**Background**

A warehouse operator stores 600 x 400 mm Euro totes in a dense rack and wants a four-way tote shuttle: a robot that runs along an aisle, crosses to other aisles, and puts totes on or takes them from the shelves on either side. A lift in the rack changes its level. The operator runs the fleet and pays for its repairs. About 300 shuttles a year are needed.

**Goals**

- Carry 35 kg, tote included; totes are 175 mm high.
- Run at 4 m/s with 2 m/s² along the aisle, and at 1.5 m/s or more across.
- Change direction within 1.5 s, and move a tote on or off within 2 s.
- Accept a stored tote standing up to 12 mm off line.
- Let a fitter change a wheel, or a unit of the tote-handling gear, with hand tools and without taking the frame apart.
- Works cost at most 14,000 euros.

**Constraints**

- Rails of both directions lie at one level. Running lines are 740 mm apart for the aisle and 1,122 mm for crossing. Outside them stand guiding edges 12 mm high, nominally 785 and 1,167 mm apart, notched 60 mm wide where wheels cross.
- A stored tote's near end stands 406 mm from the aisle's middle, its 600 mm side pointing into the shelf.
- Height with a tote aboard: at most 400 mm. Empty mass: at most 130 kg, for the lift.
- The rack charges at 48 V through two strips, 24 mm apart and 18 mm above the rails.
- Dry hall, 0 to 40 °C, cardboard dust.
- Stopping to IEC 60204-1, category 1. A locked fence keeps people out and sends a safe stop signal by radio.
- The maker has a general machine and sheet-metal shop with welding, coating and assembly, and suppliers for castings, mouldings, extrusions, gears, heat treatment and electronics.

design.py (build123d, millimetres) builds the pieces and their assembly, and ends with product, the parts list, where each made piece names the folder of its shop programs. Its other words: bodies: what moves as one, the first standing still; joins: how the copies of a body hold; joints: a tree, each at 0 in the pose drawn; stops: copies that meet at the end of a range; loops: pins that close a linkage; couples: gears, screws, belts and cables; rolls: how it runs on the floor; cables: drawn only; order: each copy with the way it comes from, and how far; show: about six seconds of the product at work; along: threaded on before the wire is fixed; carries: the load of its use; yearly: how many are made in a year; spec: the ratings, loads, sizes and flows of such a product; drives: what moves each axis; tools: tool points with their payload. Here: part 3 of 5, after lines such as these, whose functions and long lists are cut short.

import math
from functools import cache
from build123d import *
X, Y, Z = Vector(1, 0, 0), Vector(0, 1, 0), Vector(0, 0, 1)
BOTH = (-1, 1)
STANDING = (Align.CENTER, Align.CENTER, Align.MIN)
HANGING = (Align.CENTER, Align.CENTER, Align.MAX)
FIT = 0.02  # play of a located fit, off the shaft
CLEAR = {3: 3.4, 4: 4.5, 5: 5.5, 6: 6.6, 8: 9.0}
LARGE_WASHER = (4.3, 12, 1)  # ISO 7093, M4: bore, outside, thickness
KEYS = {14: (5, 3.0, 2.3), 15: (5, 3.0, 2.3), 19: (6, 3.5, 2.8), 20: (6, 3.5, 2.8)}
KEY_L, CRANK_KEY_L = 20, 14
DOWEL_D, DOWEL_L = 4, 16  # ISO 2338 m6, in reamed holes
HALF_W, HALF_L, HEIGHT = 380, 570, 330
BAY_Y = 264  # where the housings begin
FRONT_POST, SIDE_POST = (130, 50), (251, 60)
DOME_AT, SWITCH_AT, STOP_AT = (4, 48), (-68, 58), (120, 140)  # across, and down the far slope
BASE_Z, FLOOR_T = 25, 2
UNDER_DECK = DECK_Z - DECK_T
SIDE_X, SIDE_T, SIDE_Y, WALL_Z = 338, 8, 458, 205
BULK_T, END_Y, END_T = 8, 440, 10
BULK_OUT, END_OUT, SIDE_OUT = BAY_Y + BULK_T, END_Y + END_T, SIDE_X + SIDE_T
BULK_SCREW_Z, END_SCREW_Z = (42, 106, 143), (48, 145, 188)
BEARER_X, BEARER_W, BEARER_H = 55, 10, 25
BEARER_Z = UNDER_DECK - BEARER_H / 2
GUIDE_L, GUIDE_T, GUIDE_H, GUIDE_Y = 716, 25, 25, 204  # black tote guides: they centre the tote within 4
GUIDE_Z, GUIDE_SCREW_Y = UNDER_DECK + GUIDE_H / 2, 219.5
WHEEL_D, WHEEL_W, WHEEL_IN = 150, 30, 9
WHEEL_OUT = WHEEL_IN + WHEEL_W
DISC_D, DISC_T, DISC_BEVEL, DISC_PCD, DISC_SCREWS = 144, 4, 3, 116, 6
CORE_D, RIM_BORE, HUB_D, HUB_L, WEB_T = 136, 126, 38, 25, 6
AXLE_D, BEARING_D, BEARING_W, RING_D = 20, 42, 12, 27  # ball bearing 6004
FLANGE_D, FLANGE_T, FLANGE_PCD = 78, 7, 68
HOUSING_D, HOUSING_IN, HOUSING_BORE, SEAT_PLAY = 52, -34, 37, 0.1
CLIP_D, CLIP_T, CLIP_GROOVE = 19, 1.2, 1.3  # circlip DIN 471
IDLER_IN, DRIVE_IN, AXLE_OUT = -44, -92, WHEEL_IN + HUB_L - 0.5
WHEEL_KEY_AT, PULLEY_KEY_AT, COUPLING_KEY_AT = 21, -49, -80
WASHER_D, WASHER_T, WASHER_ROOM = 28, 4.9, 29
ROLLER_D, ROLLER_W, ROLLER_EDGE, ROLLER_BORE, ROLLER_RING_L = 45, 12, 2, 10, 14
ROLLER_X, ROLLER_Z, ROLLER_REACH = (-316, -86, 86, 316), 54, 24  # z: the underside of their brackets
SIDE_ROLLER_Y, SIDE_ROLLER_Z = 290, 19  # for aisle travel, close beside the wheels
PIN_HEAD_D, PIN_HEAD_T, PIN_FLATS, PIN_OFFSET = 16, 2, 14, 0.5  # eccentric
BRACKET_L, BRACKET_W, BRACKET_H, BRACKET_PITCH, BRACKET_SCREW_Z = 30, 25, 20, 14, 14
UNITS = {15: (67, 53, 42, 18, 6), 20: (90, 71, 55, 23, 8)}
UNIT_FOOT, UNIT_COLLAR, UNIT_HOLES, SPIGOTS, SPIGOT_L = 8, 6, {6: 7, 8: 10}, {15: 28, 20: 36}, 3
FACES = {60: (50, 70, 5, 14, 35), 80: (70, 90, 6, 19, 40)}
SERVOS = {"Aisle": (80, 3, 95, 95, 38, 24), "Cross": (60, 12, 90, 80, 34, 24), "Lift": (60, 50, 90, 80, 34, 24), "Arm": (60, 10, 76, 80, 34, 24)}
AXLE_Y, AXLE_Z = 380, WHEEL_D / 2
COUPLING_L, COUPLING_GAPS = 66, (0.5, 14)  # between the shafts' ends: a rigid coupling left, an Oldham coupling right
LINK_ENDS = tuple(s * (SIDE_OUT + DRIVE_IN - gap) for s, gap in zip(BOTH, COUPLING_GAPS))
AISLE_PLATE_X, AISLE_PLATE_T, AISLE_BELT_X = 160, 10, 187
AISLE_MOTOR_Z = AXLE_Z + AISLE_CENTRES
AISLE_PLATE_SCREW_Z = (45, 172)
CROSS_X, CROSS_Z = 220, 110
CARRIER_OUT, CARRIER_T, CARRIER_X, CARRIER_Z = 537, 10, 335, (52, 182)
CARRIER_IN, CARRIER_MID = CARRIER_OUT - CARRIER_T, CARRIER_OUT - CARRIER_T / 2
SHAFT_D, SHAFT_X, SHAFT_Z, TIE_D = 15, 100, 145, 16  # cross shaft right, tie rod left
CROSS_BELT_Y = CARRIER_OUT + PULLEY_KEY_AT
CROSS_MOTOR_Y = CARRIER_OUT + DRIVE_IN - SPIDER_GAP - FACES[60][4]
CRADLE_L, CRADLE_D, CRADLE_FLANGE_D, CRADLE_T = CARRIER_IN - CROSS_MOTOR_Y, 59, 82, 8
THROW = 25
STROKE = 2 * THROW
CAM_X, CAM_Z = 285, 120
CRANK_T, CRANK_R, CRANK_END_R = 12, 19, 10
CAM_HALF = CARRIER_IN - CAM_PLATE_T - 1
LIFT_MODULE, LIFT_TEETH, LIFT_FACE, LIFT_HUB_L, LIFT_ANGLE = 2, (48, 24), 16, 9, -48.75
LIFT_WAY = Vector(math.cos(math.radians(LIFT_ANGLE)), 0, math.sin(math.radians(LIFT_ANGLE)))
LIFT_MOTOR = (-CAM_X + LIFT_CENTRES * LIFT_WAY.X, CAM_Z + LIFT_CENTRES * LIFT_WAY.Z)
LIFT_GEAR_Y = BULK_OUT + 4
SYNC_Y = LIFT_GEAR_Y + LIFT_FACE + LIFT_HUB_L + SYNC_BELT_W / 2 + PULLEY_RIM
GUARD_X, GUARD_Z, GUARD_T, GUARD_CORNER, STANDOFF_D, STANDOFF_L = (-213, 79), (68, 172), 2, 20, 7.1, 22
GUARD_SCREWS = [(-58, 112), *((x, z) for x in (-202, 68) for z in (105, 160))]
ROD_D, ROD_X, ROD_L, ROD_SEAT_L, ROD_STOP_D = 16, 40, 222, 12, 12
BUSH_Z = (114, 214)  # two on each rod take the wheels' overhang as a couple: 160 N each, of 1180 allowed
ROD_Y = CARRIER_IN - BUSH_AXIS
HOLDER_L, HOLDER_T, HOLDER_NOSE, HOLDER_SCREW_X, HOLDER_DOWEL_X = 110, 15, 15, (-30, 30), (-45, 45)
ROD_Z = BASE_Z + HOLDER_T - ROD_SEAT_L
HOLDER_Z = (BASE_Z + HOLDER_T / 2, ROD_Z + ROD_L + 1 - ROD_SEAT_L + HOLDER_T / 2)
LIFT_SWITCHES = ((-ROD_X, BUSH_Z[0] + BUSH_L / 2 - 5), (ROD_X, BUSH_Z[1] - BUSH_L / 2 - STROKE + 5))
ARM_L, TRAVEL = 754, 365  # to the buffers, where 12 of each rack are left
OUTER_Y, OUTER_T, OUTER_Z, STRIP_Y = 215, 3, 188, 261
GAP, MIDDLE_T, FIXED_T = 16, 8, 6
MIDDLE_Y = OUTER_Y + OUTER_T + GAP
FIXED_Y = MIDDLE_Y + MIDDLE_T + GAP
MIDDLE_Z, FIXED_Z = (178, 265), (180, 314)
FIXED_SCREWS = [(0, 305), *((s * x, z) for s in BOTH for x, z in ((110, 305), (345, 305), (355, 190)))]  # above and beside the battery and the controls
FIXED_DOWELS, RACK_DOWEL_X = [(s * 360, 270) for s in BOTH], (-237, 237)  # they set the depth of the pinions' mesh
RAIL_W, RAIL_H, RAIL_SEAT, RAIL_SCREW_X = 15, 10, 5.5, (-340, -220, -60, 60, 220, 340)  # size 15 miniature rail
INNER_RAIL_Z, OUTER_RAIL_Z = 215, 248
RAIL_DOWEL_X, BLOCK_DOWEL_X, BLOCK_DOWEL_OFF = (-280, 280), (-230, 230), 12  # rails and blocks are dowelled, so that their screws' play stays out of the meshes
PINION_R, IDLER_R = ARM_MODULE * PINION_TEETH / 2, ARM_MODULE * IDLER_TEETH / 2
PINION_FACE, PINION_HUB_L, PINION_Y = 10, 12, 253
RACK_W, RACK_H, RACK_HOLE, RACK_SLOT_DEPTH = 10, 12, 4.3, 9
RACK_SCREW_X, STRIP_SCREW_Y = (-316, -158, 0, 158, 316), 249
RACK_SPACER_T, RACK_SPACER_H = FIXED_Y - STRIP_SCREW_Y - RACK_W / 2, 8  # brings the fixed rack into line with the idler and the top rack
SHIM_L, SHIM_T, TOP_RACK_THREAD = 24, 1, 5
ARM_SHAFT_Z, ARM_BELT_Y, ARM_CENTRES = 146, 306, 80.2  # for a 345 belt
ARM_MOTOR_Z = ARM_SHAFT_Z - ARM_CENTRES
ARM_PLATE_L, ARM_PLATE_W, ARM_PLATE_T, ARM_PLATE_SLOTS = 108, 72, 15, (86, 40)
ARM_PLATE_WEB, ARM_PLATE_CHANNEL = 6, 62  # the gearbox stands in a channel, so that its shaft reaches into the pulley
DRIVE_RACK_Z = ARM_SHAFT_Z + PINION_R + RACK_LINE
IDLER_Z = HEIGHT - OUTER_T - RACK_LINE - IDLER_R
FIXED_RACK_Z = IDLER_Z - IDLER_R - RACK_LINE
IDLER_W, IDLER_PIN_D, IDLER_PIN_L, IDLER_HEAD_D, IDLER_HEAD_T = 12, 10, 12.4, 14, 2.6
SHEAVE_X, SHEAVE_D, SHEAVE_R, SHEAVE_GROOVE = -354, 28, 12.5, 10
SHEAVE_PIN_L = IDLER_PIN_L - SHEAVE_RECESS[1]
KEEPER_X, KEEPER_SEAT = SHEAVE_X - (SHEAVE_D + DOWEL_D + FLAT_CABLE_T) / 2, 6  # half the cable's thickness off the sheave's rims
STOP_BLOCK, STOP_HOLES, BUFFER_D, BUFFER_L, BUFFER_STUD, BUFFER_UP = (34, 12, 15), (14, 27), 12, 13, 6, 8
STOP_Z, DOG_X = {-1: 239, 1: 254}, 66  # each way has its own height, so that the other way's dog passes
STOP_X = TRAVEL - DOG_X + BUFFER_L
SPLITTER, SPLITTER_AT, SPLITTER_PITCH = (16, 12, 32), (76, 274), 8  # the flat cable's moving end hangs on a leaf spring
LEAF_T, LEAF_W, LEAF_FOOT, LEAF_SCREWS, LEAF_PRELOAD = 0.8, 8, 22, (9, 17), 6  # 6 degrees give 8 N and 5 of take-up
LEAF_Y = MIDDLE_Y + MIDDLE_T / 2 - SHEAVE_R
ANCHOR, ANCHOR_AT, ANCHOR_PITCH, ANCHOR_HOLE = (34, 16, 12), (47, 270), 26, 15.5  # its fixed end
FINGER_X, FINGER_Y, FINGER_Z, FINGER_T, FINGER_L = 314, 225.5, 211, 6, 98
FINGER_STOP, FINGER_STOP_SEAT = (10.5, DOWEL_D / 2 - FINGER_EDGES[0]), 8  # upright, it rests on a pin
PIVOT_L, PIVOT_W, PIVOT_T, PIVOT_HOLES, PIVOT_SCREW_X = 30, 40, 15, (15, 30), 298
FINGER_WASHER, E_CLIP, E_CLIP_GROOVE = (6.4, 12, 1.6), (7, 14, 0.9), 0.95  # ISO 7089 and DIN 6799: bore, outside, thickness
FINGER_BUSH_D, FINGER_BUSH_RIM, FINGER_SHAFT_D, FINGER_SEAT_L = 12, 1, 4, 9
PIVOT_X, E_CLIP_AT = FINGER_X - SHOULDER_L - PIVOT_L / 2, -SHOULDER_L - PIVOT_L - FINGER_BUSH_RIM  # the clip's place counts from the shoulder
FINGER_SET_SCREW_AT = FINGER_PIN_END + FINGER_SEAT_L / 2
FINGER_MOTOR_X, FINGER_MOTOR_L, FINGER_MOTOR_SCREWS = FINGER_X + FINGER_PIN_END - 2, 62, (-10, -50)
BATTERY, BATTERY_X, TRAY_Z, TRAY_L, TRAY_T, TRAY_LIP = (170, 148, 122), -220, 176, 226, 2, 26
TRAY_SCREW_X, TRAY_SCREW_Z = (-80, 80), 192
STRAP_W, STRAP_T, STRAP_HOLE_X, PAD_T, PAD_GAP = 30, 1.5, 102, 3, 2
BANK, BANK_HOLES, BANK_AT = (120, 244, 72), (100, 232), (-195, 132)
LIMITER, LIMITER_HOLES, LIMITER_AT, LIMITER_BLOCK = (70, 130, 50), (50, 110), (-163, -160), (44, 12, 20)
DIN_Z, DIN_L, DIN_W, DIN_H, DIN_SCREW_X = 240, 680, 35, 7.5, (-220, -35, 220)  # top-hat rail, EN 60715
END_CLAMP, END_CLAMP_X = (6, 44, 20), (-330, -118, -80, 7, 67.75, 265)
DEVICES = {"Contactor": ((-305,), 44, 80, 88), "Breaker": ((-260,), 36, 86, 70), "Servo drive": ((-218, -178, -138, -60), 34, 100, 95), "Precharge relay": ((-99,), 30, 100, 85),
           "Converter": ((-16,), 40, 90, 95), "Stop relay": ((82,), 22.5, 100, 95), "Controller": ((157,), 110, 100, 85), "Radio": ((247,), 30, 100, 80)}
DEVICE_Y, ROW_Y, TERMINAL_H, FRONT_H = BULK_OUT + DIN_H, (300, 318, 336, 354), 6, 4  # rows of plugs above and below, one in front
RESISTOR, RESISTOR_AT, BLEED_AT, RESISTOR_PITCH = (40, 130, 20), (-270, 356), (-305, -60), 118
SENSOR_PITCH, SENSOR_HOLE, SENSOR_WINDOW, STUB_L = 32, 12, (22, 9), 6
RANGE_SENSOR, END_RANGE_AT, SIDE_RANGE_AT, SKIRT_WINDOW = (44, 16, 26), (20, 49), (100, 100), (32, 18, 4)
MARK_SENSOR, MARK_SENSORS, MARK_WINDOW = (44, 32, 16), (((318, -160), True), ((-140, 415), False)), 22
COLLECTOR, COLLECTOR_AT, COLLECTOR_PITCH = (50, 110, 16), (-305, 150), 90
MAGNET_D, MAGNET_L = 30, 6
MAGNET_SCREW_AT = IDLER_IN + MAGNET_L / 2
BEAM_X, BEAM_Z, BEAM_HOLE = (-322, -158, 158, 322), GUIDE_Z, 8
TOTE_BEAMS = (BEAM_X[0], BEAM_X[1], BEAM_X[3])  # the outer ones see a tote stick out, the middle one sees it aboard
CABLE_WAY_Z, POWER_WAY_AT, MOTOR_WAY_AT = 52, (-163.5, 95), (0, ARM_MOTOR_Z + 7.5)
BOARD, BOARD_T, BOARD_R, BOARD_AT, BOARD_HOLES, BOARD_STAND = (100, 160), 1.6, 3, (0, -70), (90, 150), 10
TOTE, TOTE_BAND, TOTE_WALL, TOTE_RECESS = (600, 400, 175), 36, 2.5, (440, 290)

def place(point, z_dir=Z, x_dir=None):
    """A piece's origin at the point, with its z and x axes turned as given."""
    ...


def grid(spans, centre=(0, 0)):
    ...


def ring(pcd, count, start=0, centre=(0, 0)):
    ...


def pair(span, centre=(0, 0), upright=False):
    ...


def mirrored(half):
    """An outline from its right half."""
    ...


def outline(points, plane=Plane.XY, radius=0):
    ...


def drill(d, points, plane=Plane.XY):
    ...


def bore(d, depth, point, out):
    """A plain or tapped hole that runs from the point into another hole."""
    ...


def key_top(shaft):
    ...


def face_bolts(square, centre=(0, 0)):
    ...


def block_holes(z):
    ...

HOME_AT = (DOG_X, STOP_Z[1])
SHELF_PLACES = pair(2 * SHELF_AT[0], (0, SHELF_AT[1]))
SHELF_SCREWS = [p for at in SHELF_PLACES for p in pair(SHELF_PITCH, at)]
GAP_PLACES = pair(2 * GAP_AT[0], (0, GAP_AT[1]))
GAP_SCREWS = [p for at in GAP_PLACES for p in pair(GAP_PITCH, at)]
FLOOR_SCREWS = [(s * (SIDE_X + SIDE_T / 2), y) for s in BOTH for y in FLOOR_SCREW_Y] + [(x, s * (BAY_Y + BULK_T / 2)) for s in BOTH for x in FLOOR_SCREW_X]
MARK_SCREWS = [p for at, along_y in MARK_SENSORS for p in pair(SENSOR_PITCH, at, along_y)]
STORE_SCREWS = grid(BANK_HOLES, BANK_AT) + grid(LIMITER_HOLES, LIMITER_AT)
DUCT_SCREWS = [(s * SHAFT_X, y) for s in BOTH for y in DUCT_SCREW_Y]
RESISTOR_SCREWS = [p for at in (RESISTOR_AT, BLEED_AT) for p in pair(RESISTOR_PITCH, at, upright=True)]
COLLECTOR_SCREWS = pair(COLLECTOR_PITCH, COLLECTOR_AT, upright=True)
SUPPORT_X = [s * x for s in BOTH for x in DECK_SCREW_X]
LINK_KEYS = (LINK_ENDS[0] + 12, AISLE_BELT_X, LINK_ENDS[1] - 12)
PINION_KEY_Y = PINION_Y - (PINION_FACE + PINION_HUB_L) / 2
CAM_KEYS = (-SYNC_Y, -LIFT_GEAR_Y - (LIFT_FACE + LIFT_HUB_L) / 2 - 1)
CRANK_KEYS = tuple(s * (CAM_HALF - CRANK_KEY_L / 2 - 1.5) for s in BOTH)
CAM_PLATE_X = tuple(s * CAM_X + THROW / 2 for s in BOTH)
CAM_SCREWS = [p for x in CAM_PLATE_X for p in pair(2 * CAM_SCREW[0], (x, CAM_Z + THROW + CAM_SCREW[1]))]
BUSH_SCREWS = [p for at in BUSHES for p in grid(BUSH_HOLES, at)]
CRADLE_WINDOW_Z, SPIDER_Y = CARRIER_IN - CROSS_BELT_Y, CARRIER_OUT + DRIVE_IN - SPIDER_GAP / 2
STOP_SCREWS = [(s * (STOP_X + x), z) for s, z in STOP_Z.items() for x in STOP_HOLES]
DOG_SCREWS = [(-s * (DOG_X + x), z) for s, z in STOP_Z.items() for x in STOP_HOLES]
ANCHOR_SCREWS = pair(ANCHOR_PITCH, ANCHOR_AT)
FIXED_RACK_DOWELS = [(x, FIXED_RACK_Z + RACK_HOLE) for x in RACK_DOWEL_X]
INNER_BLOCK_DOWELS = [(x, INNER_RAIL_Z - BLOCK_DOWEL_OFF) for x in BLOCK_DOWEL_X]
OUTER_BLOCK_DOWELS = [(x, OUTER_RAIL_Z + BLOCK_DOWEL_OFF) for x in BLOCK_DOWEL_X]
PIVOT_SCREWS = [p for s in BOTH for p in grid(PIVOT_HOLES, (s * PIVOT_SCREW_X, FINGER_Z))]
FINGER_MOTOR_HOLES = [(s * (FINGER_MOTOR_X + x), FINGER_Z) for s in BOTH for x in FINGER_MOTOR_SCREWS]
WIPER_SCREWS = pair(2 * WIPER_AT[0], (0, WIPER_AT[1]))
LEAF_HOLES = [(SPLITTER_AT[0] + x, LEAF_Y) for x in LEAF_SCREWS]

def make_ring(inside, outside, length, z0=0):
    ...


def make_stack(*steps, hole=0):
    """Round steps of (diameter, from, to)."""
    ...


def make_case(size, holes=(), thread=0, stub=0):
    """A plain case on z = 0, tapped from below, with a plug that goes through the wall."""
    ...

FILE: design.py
def make_cable_duct(length, width, height, screws):
    """Open on top, with slotted walls; it runs along y."""
    with BuildPart() as duct:
        Box(width, length, height, align=STANDING)
        with Locations((0, 0, 1.5)):
            Box(width - 3, length, height, align=STANDING, mode=Mode.SUBTRACT)
        with Locations((0, 0, 8)), GridLocations(1, 20, 1, length // 20):
            Box(width, 11, height, align=STANDING, mode=Mode.SUBTRACT)
        drill(CLEAR[4], [(0, y) for y in screws])
    return duct.part


def make_din_rail():
    """Its back lies on z = 0."""
    with BuildPart() as rail:
        half = [(13.5, 0), (13.5, DIN_H - 1), (DIN_W / 2, DIN_H - 1), (DIN_W / 2, DIN_H), (12.5, DIN_H), (12.5, 1)]
        extrude(outline(mirrored(half), Plane.YZ), amount=DIN_L / 2, both=True)
        drill(CLEAR[5], [(x, 0) for x in DIN_SCREW_X])
    return rail.part


def make_rail_case(width, height, depth):
    """Its claws grip the rail's lips."""
    with BuildPart() as case:
        Box(width, height, depth, align=STANDING)
        Box(width, DIN_W + 4, 4, align=HANGING)
        Box(width, DIN_W, 1, align=HANGING, mode=Mode.SUBTRACT)
        Box(width, DIN_W - 1.4, 4, align=HANGING, mode=Mode.SUBTRACT)
    return case.part


def make_device(name):
    """Keyed plugs stand on its upper, lower and front faces."""
    _, width, height, depth = DEVICES[name]
    with BuildPart() as device:
        add(make_rail_case(width, height, depth))
        with Locations(*((0, 0, y - DEVICE_Y) for y in ROW_Y if y - DEVICE_Y + 8 < depth)):
            Box(width - 8, height + 2 * TERMINAL_H, 11)
        with Locations((0, 0, depth)):
            Box(width / 2, height - 12, FRONT_H, align=STANDING)
    return device.part


def make_resistor():
    with BuildPart() as resistor:
        add(make_case(RESISTOR, pair(RESISTOR_PITCH, upright=True), 4))
        with Locations((0, 0, RESISTOR[2])), GridLocations(7, 1, 5, 1):
            Box(3, RESISTOR[1], 8, mode=Mode.SUBTRACT)
    return resistor.part

def make_odometer_magnet():
    """A pole ring on a hub, locked on the idler axle's inner end by a set screw."""
    with BuildPart() as ring:
        add(make_ring(AXLE_D, MAGNET_D, MAGNET_L, IDLER_IN))
        bore(3, MAGNET_D / 2, (MAGNET_D / 2, 0, MAGNET_SCREW_AT), X)
    return ring.part


def make_odometer():
    """A cap that clamps on a wheel housing's inner end."""
    with BuildPart() as cap:
        add(make_stack((HOUSING_D + 6, IDLER_IN - 10, HOUSING_IN + 12)))
        bore(HOUSING_D - 2 * FIT, 12, (0, 0, HOUSING_IN + 12), Z)
        bore(MAGNET_D + 4, HOUSING_IN - IDLER_IN + 2, (0, 0, HOUSING_IN), Z)
    return cap.part


PANEL_STEM = 34


def make_panel_device(d, height, edge, neck=0):
    """A head on the panel's face, a stem of M22 x 1.5 behind it."""
    with BuildPart() as device:
        Cylinder(d / 2, height, align=STANDING)
        if edge:
            fillet(device.edges().sort_by(Axis.Z)[-1], edge)
        if neck:
            add(make_ring(neck, d + 1, height / 3, height / 4), mode=Mode.SUBTRACT)
        add(make_stack((22, -12, 0), (19, -PANEL_STEM, -12)))
    return device.part


def make_tote():
    """Euro tote on the 600 x 400 module of ISO 3394: a band round its rim and another at its foot, ribs at the corners."""
    (length, width, height), inset = TOTE, 14
    with BuildPart() as tote:
        with BuildSketch():
            RectangleRounded(length - 2 * inset, width - 2 * inset, 8)
        extrude(amount=height)
        with BuildSketch(Plane.XY.offset(height)):
            RectangleRounded(length, width, 10)
        extrude(amount=-TOTE_BAND)
        with BuildSketch(Plane.XY.offset(12)):
            RectangleRounded(length, width, 10)
        extrude(amount=8)
        with BuildSketch(Plane.XY.offset(12)):
            RectangleRounded(length, width, 10)
            Rectangle(TOTE_RECESS[0], width, mode=Mode.SUBTRACT)
            Rectangle(length, TOTE_RECESS[1], mode=Mode.SUBTRACT)
        extrude(amount=height - 12)
        with BuildSketch(Plane.XY.offset(4)):
            RectangleRounded(length - 2 * (inset + TOTE_WALL), width - 2 * (inset + TOTE_WALL), 6)
        extrude(amount=height, mode=Mode.SUBTRACT)
        with Locations(*((x, y, height) for x, y in grid((length - inset, width - 90)))):
            Box(7, 44, 40, mode=Mode.SUBTRACT)
    return tote.part


# Layout: every copy's place, body and turn in the order of assembly

PLACES, BODIES, JOINTS, JOINS, COUPLES, SCREWS = {}, {"frame": []}, [], [], [], {}


def xyz(v):
    return [round(c, 4) for c in v]


class Bench:
    """A sub-assembly, laid out in its own frame."""

    def __init__(self, body="frame", base=Location()):
        self.body, self.base, self.steps = body, base, []

    def copy(self, piece, where, body=None):
        PLACES.setdefault(piece, []).append(self.base * where)
        name = f"{piece}-{len(PLACES[piece])}"
        BODIES.setdefault(body or self.body, []).append(name)
        return name

    def step(self, names, way, travel, before=None):
        """They come in along way; before is the move that brings them there."""
        turned_to = lambda move: xyz((self.base * Pos(move)).position - self.base.position)
        if way is None:
            self.steps.append({"put": names})
        elif before is None:
            self.steps.append({"put": names, "from": turned_to(way), "travel": travel})
        else:
            self.steps.append({"put": names, "path": [turned_to(way * travel), turned_to(before)]})
        return names

    def put(self, piece, where, way=None, travel=60, body=None):
        return self.step([self.copy(piece, where, body)], way, travel)[0]

    def many(self, piece, places, way, travel=60, body=None):
        return self.step([self.copy(piece, where, body) for where in places], way, travel)

    def unit(self, parts, way, travel=60):
        """The parts of one bought unit, each as (piece, place, body)."""
        return self.step([self.copy(*part) for part in parts], way, travel)

    def screws(self, kind, size, length, points, out, body=None, travel=None, before=None):
        piece = f"{kind} M{size}x{length}"
        SCREWS[piece] = (kind, size, length)
        return self.step([self.copy(piece, place(p, out), body) for p in points], out, travel or length + 4, before)

    def screws_round(self, kind, size, length, points, out, centre):
        """Behind a flange: each comes in from the side."""
        for p in map(Vector, points):
            radial = p - Vector(centre) - out * (p - Vector(centre)).dot(out)
            self.screws(kind, size, length, [p], out, before=radial.normalized() * 25)

    def washed(self, length, points, out, body=None):
        """M4 screws on large washers."""
        self.many("Large washer", [place(p, out) for p in points], out, 8, body)
        self.screws("Button screw", 4, length, [Vector(p) + out * LARGE_WASHER[2] for p in points], out, body)

    def dowels(self, points, out, host, seat, body=None):
        """Pressed so deep into the host's face, which looks along out."""
        pins = self.many("Dowel pin", [place(Vector(p) - out * seat, out) for p in points], out, DOWEL_L + 4, body)
        JOINS.extend([pin, host, "press"] for pin in pins)
        return pins

    def band(self, piece, where, body=None):
        name = self.copy(piece, where, body)
        self.steps.append({"put": [name], "in_place": "wound"})
        return name

    def belt(self, piece, start, end, axis, body=None):
        return self.band(piece, place(start, axis, Vector(end) - Vector(start)), body)

    def take(self, name, other, way, travel):
        self.steps.append({"group": name, "steps": other.steps})
        self.step(["@" + name], way, travel)

    def joint(self, name, at, axis, on=None, kind="hinge", **more):
        where = self.base * place(at, axis)
        JOINTS.append({"name": name, "type": kind, "on": on or self.body, "moves": name, "at": xyz(where.position), "axis": xyz(Plane(where).z_dir), **more})
        return name

    def key(self, shaft, at, axis, side, body=None, length=KEY_L):
        return self.put(f"Key {KEYS[shaft][0]}x{length}", place(at, axis, side), side, 8, body)

    def set_screw(self, shaft, at, side, body=None, size=4):
        """It bears on the key."""
        self.screws("Set screw", size, size + 1, [Vector(at) + side * (key_top(shaft) + size + 1)], side, body)

    def pulley(self, piece, shaft, at, axis, side, body=None, travel=60):
        name = self.put(piece, place(at, axis, side), axis, travel, body)
        self.set_screw(shaft, at, side, body)
        return name

    def flange_unit(self, shaft, at, out, along, body, side=Z, through=0):
        """A bearing unit and its two screws, or bolts from behind a wall so thick; gives the place of the set screw that locks it on the shaft."""
        _, span, _, height, bolt = UNITS[shaft]
        self.unit([(f"Bearing unit {shaft}", place(at, out, along), None), (f"Bearing insert {shaft}", place(at, out, side), body)], out)
        holes = [Vector(at) + along * s * span / 2 for s in BOTH]
        if through:
            self.screws("Cap screw", bolt, 25, [p - out * through for p in holes], -out)
            self.many("Unit nut", [place(p + out * UNIT_FOOT, out, along.cross(out)) for p in holes], out, 10)
        else:
            self.screws("Cap screw", bolt, 16, [p + out * UNIT_FOOT for p in holes], out)
        return Vector(at) + out * (height - UNIT_COLLAR / 2) + side * (shaft / 2 + 4)

    def lock(self, points, body, side=Z):
        self.screws("Set screw", 4, 4, points, side, body)

    def gearmotor(self, name, at, axis, side, wall, output=None, in_bell=False):
        """Bolted by its face to a wall of that thickness, plugs upward."""
        square, ratio = SERVOS[name][:2]
        case, turning = place(at, axis, Z.cross(axis)), place(at, axis, side)
        output, rotor = output or self.joint(f"{name.lower()} output", at, axis), self.joint(f"{name.lower()} rotor", at, axis)
        fixed = [(f"{name} {part}", case, None) for part in ("gearbox", "stator", "encoder", "brake")]
        self.unit([*fixed, (f"{name} output", turning, output), (f"{name} rotor", turning, rotor)], -axis, 60)
        screws = ("Button screw", FACES[square][2], 20 if wall > 8 else 16, [(case * Pos(*p, wall)).position for p in face_bolts(square)], axis)
        if in_bell:
            self.screws_round(*screws, at)
        else:
            self.screws(*screws)
        COUPLES.append({"follows": rotor, "drive": output, "ratio": ratio, "between": [f"{name} rotor-1", f"{name} output-1"], "unit": True})
        return output

    def roller(self, at, out, wall):
        """A bracket on a wall of that thickness, and under it a guide roller on its eccentric pin."""
        seat, along = Vector(at) + out * ROLLER_REACH, Z.cross(out)
        self.put("Roller bracket", place(at, Z, out), out, 20)
        self.screws("Cap screw", 5, 20, [Vector(at) - out * wall + along * s * BRACKET_PITCH / 2 + Z * BRACKET_SCREW_Z for s in BOTH], -out)
        centre = place(seat - Z * ROLLER_RING_L - along * PIN_OFFSET, Z, along)
        spin = self.joint(f"roller {len(PLACES.get('Roller pin', ())) + 1}", centre.position, Z)
        self.unit([("Roller ring", centre, None), ("Guide roller", centre, spin)], -Z, 25)
        self.put("Roller pin", centre, -Z, 25)
        self.screws("Cap screw", 5, 30, [seat + Z * BRACKET_H], Z)

    def range_sensor(self, at, out, wall):
        along = Z.cross(out)
        self.put("Range sensor", place(at, out, along), out, 20)
        self.screws("Button screw", 3, 16 if wall > 8 else 12, [Vector(at) - out * wall + along * s * SENSOR_PITCH / 2 for s in BOTH], -out)


def across(y, points):
    """Points (x, z) of a plate that stands across the shuttle at y."""
    return [(x, y, z) for x, z in points]


def level(z, points):
    return [(x, y, z) for x, y in points]


def wall_place(y, thickness):
    """A cross wall whose middle lies at y."""
    return place((0, y + thickness / 2, 0), -Y)


def wheel(bench, name, at, out, side, wall, body, keys=None, clocked=0, before=None, bolted=True):
    """Builds a wheel module and bolts it on from the inside; an axle with keys is a drive axle. Each bearing is pressed on by its inner ring."""
    module = Bench(bench.body, place(at, out, side))
    axle, length = module.put("Idler axle" if keys is None else "Drive axle", Pos(), body=body), 110
    bearing = lambda z: module.unit([("Bearing outer ring", Pos(0, 0, z), None), ("Bearing inner ring", Pos(0, 0, z), body)], -Z, length)[1]
    JOINS.append([bearing(FLANGE_T - BEARING_W), axle, "press"])
    module.put("Bearing spacer", Pos(0, 0, HOUSING_IN + BEARING_W), -Z, length, body)
    housing = module.put("Wheel housing", Rot(0, 0, clocked), -Z, length)
    JOINS.append([bearing(HOUSING_IN), axle, "press"])
    JOINS.append([module.put("Circlip", Pos(0, 0, HOUSING_IN - CLIP_T), -Z, 65, body), axle, "snap"])
    for z in (WHEEL_KEY_AT, *(keys or ())):
        module.key(AXLE_D, (0, 0, z), Z, X, body)
    tyred = Bench(body, module.base)
    core, tread = tyred.put("Wheel core", Pos(0, 0, WHEEL_IN)), tyred.put("Tread", Pos(0, 0, WHEEL_IN), Z, 35)
    module.take(name + " with tread", tyred, Z, 35)
    JOINS.append([tread, core, "overmould"])
    module.put("End washer", Pos(0, 0, WHEEL_IN + HUB_L), Z, 20, body)
    module.screws("Flat screw", 8, 20, [(0, 0, WHEEL_IN + HUB_L + WASHER_T)], Z, body)
    module.put("Hub disc", Pos(0, 0, WHEEL_OUT), Z, 20, body)
    module.screws("Flat screw", 3, 10, level(WHEEL_OUT + DISC_T, ring(DISC_PCD, DISC_SCREWS)), Z, body)
    bench.take(name + " module", module, out, 110)
    if bolted:
        bench.screws("Cap screw", 5, wall + 6, [(module.base * Pos(*p, -wall)).position for p in ring(FLANGE_PCD, 4, clocked)], -out, travel=41, before=before)
    return housing, axle, tread


shuttle = Bench()
BULK_MID, END_MID = BAY_Y + BULK_T / 2, END_Y + END_T / 2
CAMSHAFTS = {-1: "wheel change", 1: "right camshaft"}
shuttle.joint("aisle travel", (0, -AXLE_Y, AXLE_Z), X)
shuttle.joint("wheel change", (-CAM_X, 0, CAM_Z), Y, range=[0, 180])
shuttle.joint("right camshaft", (CAM_X, 0, CAM_Z), Y)
shuttle.joint("lifting frame", (0, 0, CROSS_Z), Z, kind="slide", range=[-STROKE, 0])
shuttle.joint("arm shaft", (0, 0, ARM_SHAFT_Z), Y)

# The bay: near bulkhead with the lift motor, arm shaft, bearers, far bulkhead with the arm motor
shuttle.put("Bulkhead", wall_place(-BULK_MID, BULK_T))
cam_inserts = {s: [shuttle.flange_unit(AXLE_D, (s * CAM_X, -BAY_Y, CAM_Z), Y, Z if s > 0 else X, CAMSHAFTS[s])] for s in BOTH}
shuttle.gearmotor("Lift", (LIFT_MOTOR[0], -BAY_Y, LIFT_MOTOR[1]), -Y, -LIFT_WAY, BULK_T)
shuttle.put("Lift pinion", place((LIFT_MOTOR[0], -LIFT_GEAR_Y, LIFT_MOTOR[1]), -Y, -LIFT_WAY), -Y, 40, "lift output")
shuttle.set_screw(FACES[60][3], (LIFT_MOTOR[0], -LIFT_GEAR_Y - LIFT_FACE - LIFT_HUB_L / 2, LIFT_MOTOR[1]), -LIFT_WAY, "lift output")
arm_inserts = [shuttle.flange_unit(SHAFT_D, (0, -BULK_OUT, ARM_SHAFT_Z), -Y, X, "arm shaft")]
pinions = Bench("arm shaft")
pinions.put("Arm shaft", place((0, 0, ARM_SHAFT_Z), Y, Z))
for s in BOTH:
    pinions.key(SHAFT_D, (0, s * PINION_KEY_Y, ARM_SHAFT_Z), Y, Z)
    pinions.put("Arm pinion", place((0, s * PINION_Y, ARM_SHAFT_Z), -s * Y, Z), s * Y, 90)
    pinions.set_screw(SHAFT_D, (0, s * (PINION_Y - PINION_FACE - PINION_HUB_L / 2), ARM_SHAFT_Z), Z)
shuttle.take("arm shaft with pinions", pinions, Y, 50)
shuttle.many("Deck bearer", [Pos(s * BEARER_X, 0, BEARER_Z) for s in BOTH], Y)
shuttle.put("Bulkhead", wall_place(BULK_MID, BULK_T), Y, 70)
for s in BOTH:
    shuttle.screws("Cap screw", 5, 20, across(s * BULK_OUT, pair(2 * BEARER_X, (0, BEARER_Z))), s * Y)
for t in BOTH:
    ways = [("Cable way strip", (s * SHAFT_X, CABLE_WAY_Z)) for s in BOTH] + [("Power way strip", POWER_WAY_AT)] + [("Motor way strip", MOTOR_WAY_AT)] * (t < 0)
    for piece, (x, z) in ways:
        shuttle.band(piece, place((x, t * BULK_MID, z), Y))
arm_inserts.append(shuttle.flange_unit(SHAFT_D, (0, BULK_OUT, ARM_SHAFT_Z), Y, X, "arm shaft"))
shuttle.lock(arm_inserts, "arm shaft")
arm_drive = Bench()
arm_drive.put("Arm motor plate", place((0, BULK_OUT + ARM_PLATE_T, ARM_MOTOR_Z), -Y))
arm_drive.gearmotor("Arm", (0, BULK_OUT + ARM_PLATE_T - ARM_PLATE_WEB, ARM_MOTOR_Z), Y, Z, ARM_PLATE_WEB)
arm_drive.pulley("Arm motor pulley", FACES[60][3], (0, ARM_BELT_Y, ARM_MOTOR_Z), Y, Z, "arm output")
shuttle.take("arm drive", arm_drive, Y, 260)
shuttle.screws("Cap screw", 5, 25, across(BULK_OUT + ARM_PLATE_T, grid(ARM_PLATE_SLOTS, (0, ARM_MOTOR_Z))), Y)
shuttle.key(SHAFT_D, (0, ARM_BELT_Y, ARM_SHAFT_Z), Y, Z, "arm shaft")
shuttle.belt("Arm belt", (0, ARM_BELT_Y, ARM_SHAFT_Z), (0, ARM_BELT_Y, ARM_MOTOR_Z), Y)
shuttle.pulley("Arm shaft pulley", SHAFT_D, (0, ARM_BELT_Y, ARM_SHAFT_Z), Y, Z, "arm shaft")
COUPLES.append({"follows": "arm output", "drive": "arm shaft", "between": ["Arm motor pulley-1", "Arm shaft pulley-1"], "belt": "Arm belt-1"})

# Side plates, with the cover's posts, the aisle guide rollers and a range sensor
for s in BOTH:
    flank = Bench()
    flank.put("Side plate", place((s * SIDE_X, 0, 0), s * X, s * Y))
    for t in BOTH:
        flank.put("Side post", place((s * SIDE_OUT, t * SIDE_POST[0], SIDE_POST[1]), s * X), s * X, 20)
        flank.screws("Cap screw", 4, 16, [(s * SIDE_X, t * SIDE_POST[0], SIDE_POST[1])], -s * X)
        flank.roller((s * SIDE_OUT, t * SIDE_ROLLER_Y, SIDE_ROLLER_Z), s * X, SIDE_T)
    flank.range_sensor((s * SIDE_OUT, s * SIDE_RANGE_AT[0], SIDE_RANGE_AT[1]), s * X, SIDE_T)
    shuttle.take(f"{'right' if s > 0 else 'left'} flank", flank, s * X, 80)
    shuttle.screws("Cap screw", 4, 20, [(s * SIDE_OUT, t * BULK_MID, z) for t in BOTH for z in BULK_SCREW_Z], s * X)


def end_member(t):
    """Slides in between the side plates, with the lift's guide, the cover's posts, a range sensor and a target on it."""
    end, guide = Bench(), Bench()
    lower = guide.put("Rod holder", place((0, t * END_OUT, HOLDER_Z[0]), Z, t * X))
    guide.many("Guide rod", [Pos(s * ROD_X, t * ROD_Y, ROD_Z) for s in BOTH], Z, 20)
    for z in BUSH_Z:
        guide.many("Linear bush", [place((s * ROD_X, t * ROD_Y, z), Z, -t * X) for s in BOTH], Z, ROD_L, "lifting frame")
    upper = guide.put("Rod holder", place((0, t * END_OUT, HOLDER_Z[1]), -Z, -t * X), Z, 20)
    guide.screws("Set screw", 6, 6, [(s * ROD_X, t * (ROD_Y + ROD_D / 2 + 6), z) for s in BOTH for z in HOLDER_Z], t * Y)
    for holder, z in zip((lower, upper), HOLDER_Z):
        guide.dowels([(x, t * END_OUT, z) for x in HOLDER_DOWEL_X], -t * Y, holder, DOWEL_L / 2)
    plate = end.put("End member", wall_place(t * END_MID, END_T))
    target = end.put("Range target", place((-t * END_RANGE_AT[0], t * END_OUT, END_RANGE_AT[1]), t * Y), t * Y, 20)
    JOINS.append([target, plate, "glue"])  # self-adhesive
    end.take(f"{'far' if t > 0 else 'near'} lift guide", guide, t * Y, 20)
    end.range_sensor((t * END_RANGE_AT[0], t * END_OUT, END_RANGE_AT[1]), t * Y, END_T)
    end.screws("Cap screw", 6, 22, across(t * END_Y, [(x, z) for x in HOLDER_SCREW_X for z in HOLDER_Z]), -t * Y)
    end.many("Front post", [place((s * FRONT_POST[0], t * END_OUT, FRONT_POST[1]), t * Y) for s in BOTH], t * Y, 20)
    end.screws("Cap screw", 6, 22, across(t * END_Y, pair(2 * FRONT_POST[0], (0, FRONT_POST[1]))), -t * Y)
    if t > 0:
        end.many("Lift switch", [place(p, -Y) for p in across(END_Y, LIFT_SWITCHES)], -Y, 60)
    shuttle.take(f"{'far' if t > 0 else 'near'} end member", end, t * Y, 100)
    for s in BOTH:
        shuttle.screws("Cap screw", 5, 20, [(s * SIDE_OUT, t * END_MID, z) for z in END_SCREW_Z], s * X)
        cam_inserts[s].append(shuttle.flange_unit(AXLE_D, (s * CAM_X, t * END_OUT, CAM_Z), t * Y, Z, CAMSHAFTS[s]))


# Camshafts, their gear and the belt that keeps them in step
end_member(1)
for s, body in CAMSHAFTS.items():
    shuttle.put("Camshaft", place((s * CAM_X, 0, CAM_Z), Y, -Z), -Y, 1050, body)
    if s < 0:
        shuttle.key(AXLE_D, (-CAM_X, CAM_KEYS[1], CAM_Z), Y, -Z, body)
        shuttle.put("Lift gear", place((-CAM_X, -LIFT_GEAR_Y, CAM_Z), -Y, -Z), -Y, 260, body)
        shuttle.set_screw(AXLE_D, (-CAM_X, -LIFT_GEAR_Y - LIFT_FACE - LIFT_HUB_L / 2, CAM_Z), -Z, body)
    shuttle.key(AXLE_D, (s * CAM_X, -SYNC_Y, CAM_Z), Y, -Z, body)
    shuttle.pulley("Camshaft pulley", AXLE_D, (s * CAM_X, -SYNC_Y, CAM_Z), -Y, -Z, body, 240)
COUPLES.append({"follows": "lift output", "drive": "wheel change", "ratio": LIFT_TEETH[0] / LIFT_TEETH[1], "between": ["Lift pinion-1", "Lift gear-1"]})
guard = Bench()
guard.put("Belt guard", place((0, -BULK_OUT - STANDOFF_L + GUARD_T, 0), -Y))
JOINS += [[standoff, "Belt guard-1", "press"] for standoff in guard.many("Standoff", [place(p, Y) for p in across(-BULK_OUT - STANDOFF_L, GUARD_SCREWS)], -Y, 30)]
shuttle.take("belt guard", guard, -Y, 260)
shuttle.screws("Button screw", 4, 16, across(-BAY_Y, GUARD_SCREWS), Y)

# Aisle drive
axle_line = lambda x: (x, -AXLE_Y, AXLE_Z)
aisle = Bench()
aisle.put("Aisle motor plate", place((AISLE_PLATE_X, 0, 0), X, Y))
aisle.gearmotor("Aisle", (AISLE_PLATE_X, -AXLE_Y, AISLE_MOTOR_Z), X, Z, AISLE_PLATE_T)
aisle.pulley("Aisle motor pulley", FACES[80][3], (AISLE_BELT_X, -AXLE_Y, AISLE_MOTOR_Z), X, Z, "aisle output")
link_insert = aisle.flange_unit(AXLE_D, axle_line(AISLE_PLATE_X), -X, Y, "aisle travel", -Z)
aisle.put("Link shaft", place(axle_line(0), X, -Z), -X, 140, "aisle travel")
aisle.lock([link_insert], "aisle travel", -Z)
aisle.key(AXLE_D, axle_line(AISLE_BELT_X), X, -Z, "aisle travel")
aisle.belt("Aisle belt", axle_line(AISLE_BELT_X), (AISLE_BELT_X, -AXLE_Y, AISLE_MOTOR_Z), X)
aisle.pulley("Aisle axle pulley", AXLE_D, axle_line(AISLE_BELT_X), X, -Z, "aisle travel", 100)
# The link shaft rests on the left wheel's bearings and on its own, 470 apart; the coupling beside its own bearing takes up any offset
couplings = {}
for s, piece, end, gap, key in zip(BOTH, ("Axle coupling", "Oldham coupling"), LINK_ENDS, COUPLING_GAPS, LINK_KEYS[::2]):
    aisle.key(AXLE_D, axle_line(key), X, -Z, "aisle travel")
    couplings[s] = aisle.put(piece, place(axle_line(end + s * gap / 2), X, -Z), s * X, 50, "aisle travel")
shuttle.take("aisle drive", aisle, -Y, 260)
shuttle.screws("Cap screw", 5, 20, across(-BAY_Y, [(AISLE_PLATE_X + AISLE_PLATE_T / 2, z) for z in AISLE_PLATE_SCREW_Z]), Y)
shuttle.belt("Camshaft belt", (-CAM_X, -SYNC_Y, CAM_Z), (CAM_X, -SYNC_Y, CAM_Z), Y)
end_member(-1)
shuttle.screws("Cap screw", 5, 20, across(-END_OUT, [(AISLE_PLATE_X + AISLE_PLATE_T / 2, z) for z in AISLE_PLATE_SCREW_Z]), -Y)
COUPLES += [{"follows": "aisle output", "drive": "aisle travel", "between": ["Aisle motor pulley-1", "Aisle axle pulley-1"], "belt": "Aisle belt-1"},
            {"follows": "right camshaft", "drive": "wheel change", "between": ["Camshaft pulley-2", "Camshaft pulley-1"], "belt": "Camshaft belt-1"}]
for s, body in CAMSHAFTS.items():
    shuttle.lock(cam_inserts[s], body)

AISLE_WHEELS = []
for s, side in zip(BOTH, ("left", "right")):
    _, axle, tread = wheel(shuttle, f"{side} drive wheel", axle_line(s * SIDE_OUT), s * X, -Z, SIDE_T, "aisle travel", [COUPLING_KEY_AT], 45, -Z * 110)
    JOINS += [[couplings[s], axle, "clamp"], [couplings[s], "Link shaft-1", "clamp"]]
    AISLE_WHEELS.append(["aisle travel", tread])
    hub = (s * SIDE_OUT, AXLE_Y, AXLE_Z)
    idler = shuttle.joint(f"{side} aisle idler", hub, X)
    housing, axle, tread = wheel(shuttle, idler, hub, s * X, Z, SIDE_T, idler, clocked=45, before=-Z * 110)
    AISLE_WHEELS.append([idler, tread])
    if s < 0:
        shuttle.put("Odometer magnet", place(hub, -X, Z), X, 20, idler)
        shuttle.screws("Set screw", 3, 4, [Vector(hub) - X * MAGNET_SCREW_AT + Z * ((AXLE_D - FIT) / 2 + 4)], Z, idler)
        JOINS.append([shuttle.put("Odometer", place(hub, -X), X, 40), housing, "clamp"])

# Cranks, with their track rollers at top dead centre
for s, body in CAMSHAFTS.items():
    for t in BOTH:
        hub, pin = Vector(s * CAM_X, t * (CAM_HALF - CRANK_T / 2), CAM_Z), Vector(s * CAM_X, t * CAM_HALF, CAM_Z + THROW)
        shuttle.key(AXLE_D, (s * CAM_X, t * CRANK_KEYS[1], CAM_Z), Y, -Z, body, CRANK_KEY_L)
        shuttle.put("Crank", place(hub + t * Y * CRANK_T / 2, -t * Y, -Z), t * Y, 30, body)
        shuttle.set_screw(AXLE_D, hub, -Z, body, 5)
        spin = shuttle.joint(f"track roller {len(PLACES['Crank'])}", pin, Y, on=body)
        shuttle.unit([("Track roller stud", place(pin, t * Y), body), ("Track roller", place(pin, t * Y), spin)], t * Y, 30)
        shuttle.put("Stud nut", place(pin - t * Y * CRANK_T, -t * Y), -t * Y, 10, body)

# Lifting frame: the far carrier brings the cross motor, cross shaft and tie rod with it
shuttle.joint("cross travel", (CROSS_X, CARRIER_OUT, CROSS_Z), Y, on="lifting frame")
shuttle.joint("near cross wheel", (CROSS_X, -CARRIER_OUT, CROSS_Z), Y, on="lifting frame")
shuttle.joint("cross shaft", (SHAFT_X, 0, SHAFT_Z), Y, on="lifting frame")
for t, end, driven in ((1, "far", "cross travel"), (-1, "near", "near cross wheel")):
    out, on_wheel, on_shaft = t * Y, (CROSS_X, t * CROSS_BELT_Y, CROSS_Z), (SHAFT_X, t * CROSS_BELT_Y, SHAFT_Z)
    carrier = Bench("lifting frame")
    carrier.put("Carrier", wall_place(t * CARRIER_MID, CARRIER_T))
    carrier.many("Cam plate", [place((x, t * CARRIER_IN, CAM_Z + THROW), -out, t * X) for x in CAM_PLATE_X], -out, 20)
    carrier.screws("Cap screw", 6, 20, across(t * CARRIER_OUT, CAM_SCREWS), out)
    for x in ROLLER_X:
        carrier.roller((x, t * CARRIER_OUT, ROLLER_Z), out, CARRIER_T)
    idler = carrier.joint(f"{end} cross idler", (-CROSS_X, t * CARRIER_OUT, CROSS_Z), Y)
    wheel(carrier, idler, (-CROSS_X, t * CARRIER_OUT, CROSS_Z), out, X, CARRIER_T, idler)
    _, axle, _ = wheel(carrier, f"{end} cross drive", (CROSS_X, t * CARRIER_OUT, CROSS_Z), out, Z, CARRIER_T, driven, [PULLEY_KEY_AT, COUPLING_KEY_AT][: 1 + (t > 0)], bolted=t < 0)
    wheel_pulley = carrier.pulley("Cross wheel pulley", AXLE_D, on_wheel, -out, Z, driven, 70)
    insert = carrier.flange_unit(SHAFT_D, (SHAFT_X, t * CARRIER_IN, SHAFT_Z), -out, X, "cross shaft", through=CARRIER_T)
    if t > 0:
        # The belt's loop goes into the cradle's window, and slides over the plain pulley with it; the flanged pulley is hung in it, and the shaft pushed through
        cradle, toward_shaft = Bench("lifting frame"), (Vector(on_shaft) - Vector(on_wheel)).normalized()
        cradle.put("Motor cradle", place((CROSS_X, CARRIER_IN, CROSS_Z), -Y, toward_shaft))
        cradle.gearmotor("Cross", (CROSS_X, CROSS_MOTOR_Y, CROSS_Z), Y, Z, CRADLE_T, driven, in_bell=True)
        coupling = cradle.put("Motor coupling", place((CROSS_X, SPIDER_Y, CROSS_Z), Y, Z), Y, CRADLE_L, driven)
        belt = cradle.belt("Cross belt", on_shaft, on_wheel, Y)
        JOINS += [[coupling, "Cross output-1", "clamp"], [coupling, axle, "clamp"]]
        carrier.take("cross drive", cradle, -Y, 130)
        carrier.screws_round("Cap screw", 5, 25, across(CARRIER_IN - CRADLE_T, ring(FLANGE_PCD, 4, 0, (CROSS_X, CROSS_Z))), -Y, on_wheel)
        shaft_pulley = carrier.copy("Cross shaft pulley", place(on_shaft, Y, Z), "cross shaft")
        carrier.step([shaft_pulley], -toward_shaft, 15, before=-Y * 40)
        shaft = Bench("cross shaft")
        shaft.put("Cross shaft", place((SHAFT_X, 0, SHAFT_Z), Y, Z))
        shaft.key(SHAFT_D, on_shaft, Y, Z)
        carrier.take("cross shaft with key", shaft, -Y, 90)
        carrier.set_screw(SHAFT_D, on_shaft, Z, "cross shaft")
        carrier.put("Tie rod", place((-SHAFT_X, 0, SHAFT_Z), Y), -Y, 60)
        carrier.screws("Cap screw", 8, 25, [(-SHAFT_X, CARRIER_OUT, SHAFT_Z)], Y)
        shuttle.take("far carrier", carrier, Y, 1150)
        COUPLES.append({"follows": "cross shaft", "drive": driven, "between": [shaft_pulley, wheel_pulley], "belt": belt})
    else:
        shuttle.key(SHAFT_D, on_shaft, Y, Z, "cross shaft")
        shaft_pulley = shuttle.pulley("Cross shaft pulley", SHAFT_D, on_shaft, -Y, Z, "cross shaft")
        belt = shuttle.belt("Cross belt", on_shaft, on_wheel, Y, "lifting frame")
        shuttle.take("near carrier", carrier, -Y, 140)
        shuttle.screws("Cap screw", 8, 25, [(-SHAFT_X, -CARRIER_OUT, SHAFT_Z)], -Y, "lifting frame")
        COUPLES.append({"follows": driven, "drive": "cross shaft", "between": [wheel_pulley, shaft_pulley], "belt": belt})
    shuttle.lock([insert], "cross shaft")
    shuttle.screws("Cap screw", 5, 20, across(t * CARRIER_OUT, BUSH_SCREWS), out, "lifting frame")  # last, so the bushes stay in line with their rods

# Floor, with the energy store, board, ducts and sensors on it
UNDER_FLOOR, BOARD_Z = BASE_Z - FLOOR_T, BASE_Z + BOARD_STAND
floor = Bench()
floor.put("Floor", Pos(0, 0, UNDER_FLOOR))
JOINS += [[nut, "Floor-1", "press"] for nut in floor.many("Clinch nut", [place(p, -Z) for p in level(UNDER_FLOOR, DUCT_SCREWS)], -Z, 10)]
floor.many("Floor duct", [Pos(s * SHAFT_X, 0, BASE_Z) for s in BOTH], Z)
floor.screws("Button screw", 4, 6, level(BASE_Z + 1.5, DUCT_SCREWS), Z)
floor.many("Mark sensor", [place((*at, BASE_Z), Z, Y if along_y else X) for at, along_y in MARK_SENSORS], Z, 20)
floor.screws("Button screw", 3, 8, level(UNDER_FLOOR, MARK_SCREWS), -Z)
floor.put("Charge collector", Pos(*COLLECTOR_AT, BASE_Z), Z, 20)
floor.put("Capacitor bank", Pos(*BANK_AT, BASE_Z), Z)
floor.put("Charge limiter", Pos(*LIMITER_AT, BASE_Z), Z)
floor.put("Braking resistor", Pos(*RESISTOR_AT, BASE_Z), Z)
floor.put("Bleed resistor", Pos(*BLEED_AT, BASE_Z), Z)
floor.screws("Button screw", 4, 8, level(UNDER_FLOOR, STORE_SCREWS + RESISTOR_SCREWS + COLLECTOR_SCREWS), -Z)
floor.many("Board spacer", [Pos(p) for p in level(BASE_Z, grid(BOARD_HOLES, BOARD_AT))], Z, 20)
floor.screws("Button screw", 3, 6, level(UNDER_FLOOR, grid(BOARD_HOLES, BOARD_AT)), -Z)
floor.put("Interface board", Pos(*BOARD_AT, BOARD_Z), Z)
floor.screws("Button screw", 3, 6, level(BOARD_Z + BOARD_T, grid(BOARD_HOLES, BOARD_AT)), Z)
shuttle.take("floor", floor, -Z, 130)
shuttle.screws("Button screw", 4, 12, level(UNDER_FLOOR, FLOOR_SCREWS), -Z)

# Tote guides
for t in BOTH:
    shuttle.put("Tote guide", place((0, t * (GUIDE_Y + GUIDE_T), GUIDE_Z), -t * Y, t * X), Z, 180)
    shuttle.washed(35, [(x, t * GUIDE_SCREW_Y, UNDER_DECK + GUIDE_H) for x in SUPPORT_X], Z)

# Battery tray
HOUSING_MID = (BULK_OUT + END_Y) / 2
tray = Bench()
tray.put("Battery tray", Pos(BATTERY_X, -HOUSING_MID, TRAY_Z))
STRAP_SCREWS = pair(2 * STRAP_HOLE_X, (BATTERY_X, -HOUSING_MID))
JOINS += [[nut, "Battery tray-1", "press"] for nut in tray.many("Clinch nut", [place(p, -Z) for p in level(TRAY_Z, STRAP_SCREWS)], -Z, 10)]
shuttle.take("battery tray", tray, Z, 170)
for y, out in ((-BULK_OUT - TRAY_T, -Y), (-END_Y + TRAY_T, Y)):
    shuttle.screws("Button screw", 5, 8, [(BATTERY_X + x, y, TRAY_SCREW_Z) for x in TRAY_SCREW_X], out)

# Arms, built on the bench from the middle plate outward
ARMS = {"near": Rot(0, 0, 180), "far": Rot(0, 0, 0)}
FINGERS, STOPS, ANCHORS = {}, [], {}

for end, turn in ARMS.items():
    way = 1 if end == "far" else -1  # so that both arms' joints count along +x
    arm = Bench("frame", turn)
    middle = arm.joint("arms" if end == "far" else "near middle stage", (0, MIDDLE_Y, INNER_RAIL_Z), way * X, kind="slide", range=[-TRAVEL, TRAVEL])
    outer = arm.joint(f"{end} outer stage", (0, OUTER_Y, OUTER_RAIL_Z), way * X, on=middle, kind="slide", range=[-TRAVEL, TRAVEL])
    back = MIDDLE_Y + MIDDLE_T
    plate = arm.put("Middle plate", place((0, back, 0), -Y), body=middle)
    dogs = arm.many("Stop block", [place((-s * DOG_X, back, z), Y, -s * X) for s, z in STOP_Z.items()], Y, 20, middle)
    arm.screws("Flat screw", 5, 16, across(MIDDLE_Y, DOG_SCREWS), -Y, middle)
    blocks = {}
    for which, y, z, out, body in (("inner", back, INNER_RAIL_Z, Y, "frame"), ("outer", MIDDLE_Y, OUTER_RAIL_Z, -Y, outer)):
        pinned = Bench(middle, turn)
        rail = pinned.put("Arm rail", place((0, y, z), out))
        pinned.dowels([(x, y, z) for x in RAIL_DOWEL_X], -out, rail, DOWEL_L - MIDDLE_T)
        arm.take(f"{end} {which} rail", pinned, out, 20)
        arm.screws("Cap screw", 3, 12, [Vector(x, y, z) + out * RAIL_SEAT for x in RAIL_SCREW_X], out, middle)
        blocks[which] = arm.put("Slide block", place((0, y, z), out), X, ARM_L, body)
    drive_rack = arm.put("Rack", place((0, back + RACK_W / 2, DRIVE_RACK_Z), -Z), Y, 30, middle)
    arm.dowels([(x, MIDDLE_Y, DRIVE_RACK_Z - RACK_HOLE) for x in RACK_DOWEL_X], -Y, plate, DOWEL_L, middle)
    arm.screws("Button screw", 4, 16, [(x, MIDDLE_Y, DRIVE_RACK_Z - RACK_HOLE) for x in RACK_SCREW_X], -Y, middle)
    wheels = {}
    sheave = Vector(SHEAVE_X, back - MIDDLE_T / 2, MIDDLE_Z[1])
    for piece, pin, at, out in (("Idler gear", "Idler pin", Vector(0, back, IDLER_Z), Y), ("Sheave", "Sheave pin", sheave, Z)):
        spin = arm.joint(f"{end} {piece.lower()}", at, out * (way if out == Y else 1), on=middle)
        seat = place(at + out * (IDLER_PIN_L - IDLER_W) / 2, out, Z if out == Y else X)
        wheels[piece] = arm.put(piece, seat, out, 30, spin)
        if piece == "Idler gear":
            JOINS.append([arm.put("Needle bearing", seat, out, 30, spin), wheels[piece], "press"])
        arm.put(pin, place(at, out), out, 30, middle)
    arm.washed(10, [(0, MIDDLE_Y, IDLER_Z)], -Y, middle)
    arm.screws("Flat screw", 4, 20, [sheave + Z * (SHEAVE_PIN_L + IDLER_HEAD_T)], Z, middle)
    arm.dowels([(KEEPER_X, sheave.Y, sheave.Z)], Z, plate, KEEPER_SEAT, middle)

    fixed = Bench("frame", turn)
    fixed_plate = fixed.put("Fixed plate", place((0, BAY_Y, 0), -Y))
    fixed.dowels(across(FIXED_Y, FIXED_RACK_DOWELS), -Y, fixed_plate, FIXED_T)
    fixed.put("Rack spacer", place((0, FIXED_Y - RACK_SPACER_T / 2, FIXED_RACK_Z + RACK_HOLE)), -Y, 20)
    fixed_rack = fixed.put("Rack", place((0, STRIP_SCREW_Y, FIXED_RACK_Z)), -Y, 20)
    fixed.screws("Flat screw", 4, 20, [(x, BAY_Y, FIXED_RACK_Z + RACK_HOLE) for x in RACK_SCREW_X], Y)
    fixed.many("Stop block", [place((s * STOP_X, FIXED_Y, z), -Y, s * X) for s, z in STOP_Z.items()], -Y, 20)
    fixed.screws("Flat screw", 5, 16, across(BAY_Y, STOP_SCREWS), Y)
    buffers = [fixed.put("Buffer", place((s * STOP_X, FIXED_Y - BUFFER_UP, z), -s * X), -s * X, 12) for s, z in STOP_Z.items()]
    ANCHORS[way] = fixed.put("Cable anchor", place((ANCHOR_AT[0], FIXED_Y, ANCHOR_AT[1]), -Y), -Y, 20)
    fixed.screws("Flat screw", 3, 10, across(BAY_Y, ANCHOR_SCREWS), Y)
    arm.take(f"{end} fixed plate", fixed, Y, 40)
    arm.dowels(across(BAY_Y, INNER_BLOCK_DOWELS), Y, blocks["inner"], DOWEL_L)
    arm.screws("Flat screw", 3, 10, across(BAY_Y, block_holes(INNER_RAIL_Z)), Y)
    STOPS += [{"joint": middle, "at": way * s * TRAVEL, "between": [dog, buffer]} for s, dog, buffer in zip(STOP_Z, dogs, buffers)]

    hand = Bench(outer, turn)
    outer_plate = hand.put("Outer plate", Pos())
    hand.many("Rack shim", [place((x, STRIP_SCREW_Y, HEIGHT - OUTER_T), -Z) for x in RACK_SCREW_X], -Z, 20)
    top_rack = hand.put("Top rack", place((0, STRIP_SCREW_Y, HEIGHT - OUTER_T - SHIM_T), -Z), -Z, 20)
    hand.screws("Button screw", 3, 8, [(x, STRIP_SCREW_Y, HEIGHT) for x in RACK_SCREW_X], Z)
    hand.many("Rail wiper", [place(p, Y) for p in across(OUTER_Y + OUTER_T, WIPER_SCREWS)], Y, 20)
    hand.screws("Button screw", 4, 6, across(OUTER_Y, WIPER_SCREWS), -Y)
    hand.put("Cable spring", Pos(SPLITTER_AT[0], LEAF_Y, HEIGHT - OUTER_T), -Z, 20)
    hand.screws("Button screw", 3, 4, level(HEIGHT - OUTER_T - LEAF_T, LEAF_HOLES), -Z)
    hand.put("Cable splitter", place((SPLITTER_AT[0], LEAF_Y, SPLITTER_AT[1]), -X, Z), -X, 20)
    hand.screws("Button screw", 3, 6, [(SPLITTER_AT[0] + LEAF_T, *p) for p in pair(SPLITTER_PITCH, (LEAF_Y, SPLITTER_AT[1]), upright=True)], X)
    for s in BOTH:
        out, pivot = s * X, lambda x: Vector(s * x, FINGER_Y, FINGER_Z)
        swing = hand.joint(f"{end} {'right' if s * way > 0 else 'left'} finger", pivot(FINGER_X), X, range=[0, 90])
        case, turning = (lambda x: place(pivot(x), out, -s * Z)), (lambda x: place(pivot(x), out, s * Y))
        unit = Bench(outer, turn)
        block = unit.put("Pivot block", case(PIVOT_X))
        JOINS.append([unit.put("Finger bush", case(PIVOT_X - PIVOT_L / 2), -out, 40), block, "press"])
        stop, = unit.dowels([pivot(PIVOT_X + PIVOT_L / 2) + Z * FINGER_STOP[0] + Y * FINGER_STOP[1]], out, block, FINGER_STOP_SEAT)
        pin = unit.put("Finger pin", turning(FINGER_X), out, 60, swing)
        JOINS.append([unit.put("E-clip", place(pivot(FINGER_X + E_CLIP_AT), -out, -Z), Z, 20, swing), pin, "snap"])
        finger = unit.put("Finger", place(pivot(FINGER_X + FINGER_T * (s < 0)), X, Y), out, 20, swing)
        STOPS += [{"joint": swing, "at": 0, "between": [finger, stop]}, {"joint": swing, "at": 90, "between": [finger, outer_plate]}]
        unit.put("Finger washer", turning(FINGER_X + FINGER_T), out, 20, swing)
        unit.put("Finger nut", turning(FINGER_X + FINGER_T + FINGER_WASHER[2]), out, 20, swing)
        FINGERS[swing] = unit.unit([("Finger motor", case(FINGER_MOTOR_X), None), ("Finger motor shaft", turning(FINGER_MOTOR_X), swing)], -out, 20)
        unit.screws("Set screw", 3, 4, [pivot(FINGER_X + FINGER_SET_SCREW_AT) + Z * (FINGER_SHAFT_D / 2 + 3.5)], Z, swing)
        hand.take(swing + " unit", unit, Y, 60)
    hand.screws("Button screw", 3, 8, across(OUTER_Y, PIVOT_SCREWS), -Y)
    hand.screws("Button screw", 3, 6, across(OUTER_Y, FINGER_MOTOR_HOLES), -Y)
    arm.take(f"{end} outer plate", hand, -Y, 70)
    arm.dowels(across(OUTER_Y, OUTER_BLOCK_DOWELS), -Y, blocks["outer"], DOWEL_L, outer)
    arm.screws("Button screw", 3, 6, across(OUTER_Y, block_holes(OUTER_RAIL_Z)), -Y, outer)
    shuttle.take(f"{end} arm", arm, Z, 170)
    shuttle.dowels(across(way * BULK_OUT, FIXED_DOWELS), way * Y, fixed_plate, BULK_T + FIXED_T)
    shuttle.screws("Cap screw", 5, 14, across(way * BULK_OUT, FIXED_SCREWS), way * Y)

    pinion, per_degree = f"Arm pinion-{2 if way > 0 else 1}", math.pi / 180
    if end == "far":
        COUPLES.append({"follows": "arm shaft", "drive": middle, "ratio": 1 / (PINION_R * per_degree), "between": [pinion, drive_rack]})
    else:
        COUPLES.append({"follows": middle, "drive": "arm shaft", "ratio": PINION_R * per_degree, "between": [drive_rack, pinion]})
    COUPLES += [{"follows": f"{end} idler gear", "drive": middle, "ratio": 1 / (IDLER_R * per_degree), "between": [wheels["Idler gear"], fixed_rack]},
                {"follows": outer, "drive": f"{end} idler gear", "ratio": IDLER_R * per_degree, "between": [top_rack, wheels["Idler gear"]]}]

shuttle.put("Home switch", place((HOME_AT[0], -BULK_OUT, HOME_AT[1]), -Y), -Y, 30)
shuttle.many("Tote sensor", [place((x, BULK_OUT, BEAM_Z), Y) for x in TOTE_BEAMS], Y, 30)
for s, at in zip((1, -1), across(BAY_Y, SHELF_PLACES)):
    shuttle.put("Shelf sensor", place(at, -Y, s * X), -Y, 10)
shuttle.screws("Button screw", 3, 12, across(BULK_OUT, SHELF_SCREWS), Y)
for s, at in zip((1, -1), across(-BAY_Y, GAP_PLACES)):
    shuttle.put("Gap sensor", place(at, Y, s * X), s * X, 50)
shuttle.screws("Button screw", 3, 12, across(-BULK_OUT, GAP_SCREWS), -Y)

# Battery in the near housing, controls in the far one
shuttle.put("Battery", Pos(BATTERY_X, -HOUSING_MID, TRAY_Z + TRAY_T), Z, 170)
JOINS.append([shuttle.put("Battery pad", Pos(BATTERY_X, -HOUSING_MID, TRAY_Z + TRAY_T + BATTERY[2]), Z, 40), "Battery-1", "glue"])  # self-adhesive
shuttle.put("Battery strap", Pos(BATTERY_X, -HOUSING_MID, TRAY_Z + TRAY_T), Z, 170)
shuttle.screws("Button screw", 4, 8, level(TRAY_Z + TRAY_T + STRAP_T, STRAP_SCREWS), Z)
shuttle.put("Mounting rail", place((0, BULK_OUT, DIN_Z), Y), Y, 30)
shuttle.screws("Button screw", 5, 8, [(x, BULK_OUT + 1, DIN_Z) for x in DIN_SCREW_X], Y)
for device, (places, *_) in DEVICES.items():
    JOINS += [[name, "Mounting rail-1", "snap"] for name in shuttle.many(device, [place((x, DEVICE_Y, DIN_Z), Y, -X) for x in places], Y, 20)]
JOINS += [[name, "Mounting rail-1", "snap"] for name in shuttle.many("End clamp", [place((x, DEVICE_Y, DIN_Z), Y, -X) for x in END_CLAMP_X], Y, 20)]
for t, anchor in ANCHORS.items():
    JOINS.append([shuttle.put("Arm plug", place((t * ANCHOR_AT[0], t * BAY_Y, ANCHOR_AT[1]), t * Y, t * X), t * Y, 25), anchor, "snap"])

# Covers
PANEL = {"Dome": DOME_AT, "Main switch": SWITCH_AT, "Stop button": STOP_AT}
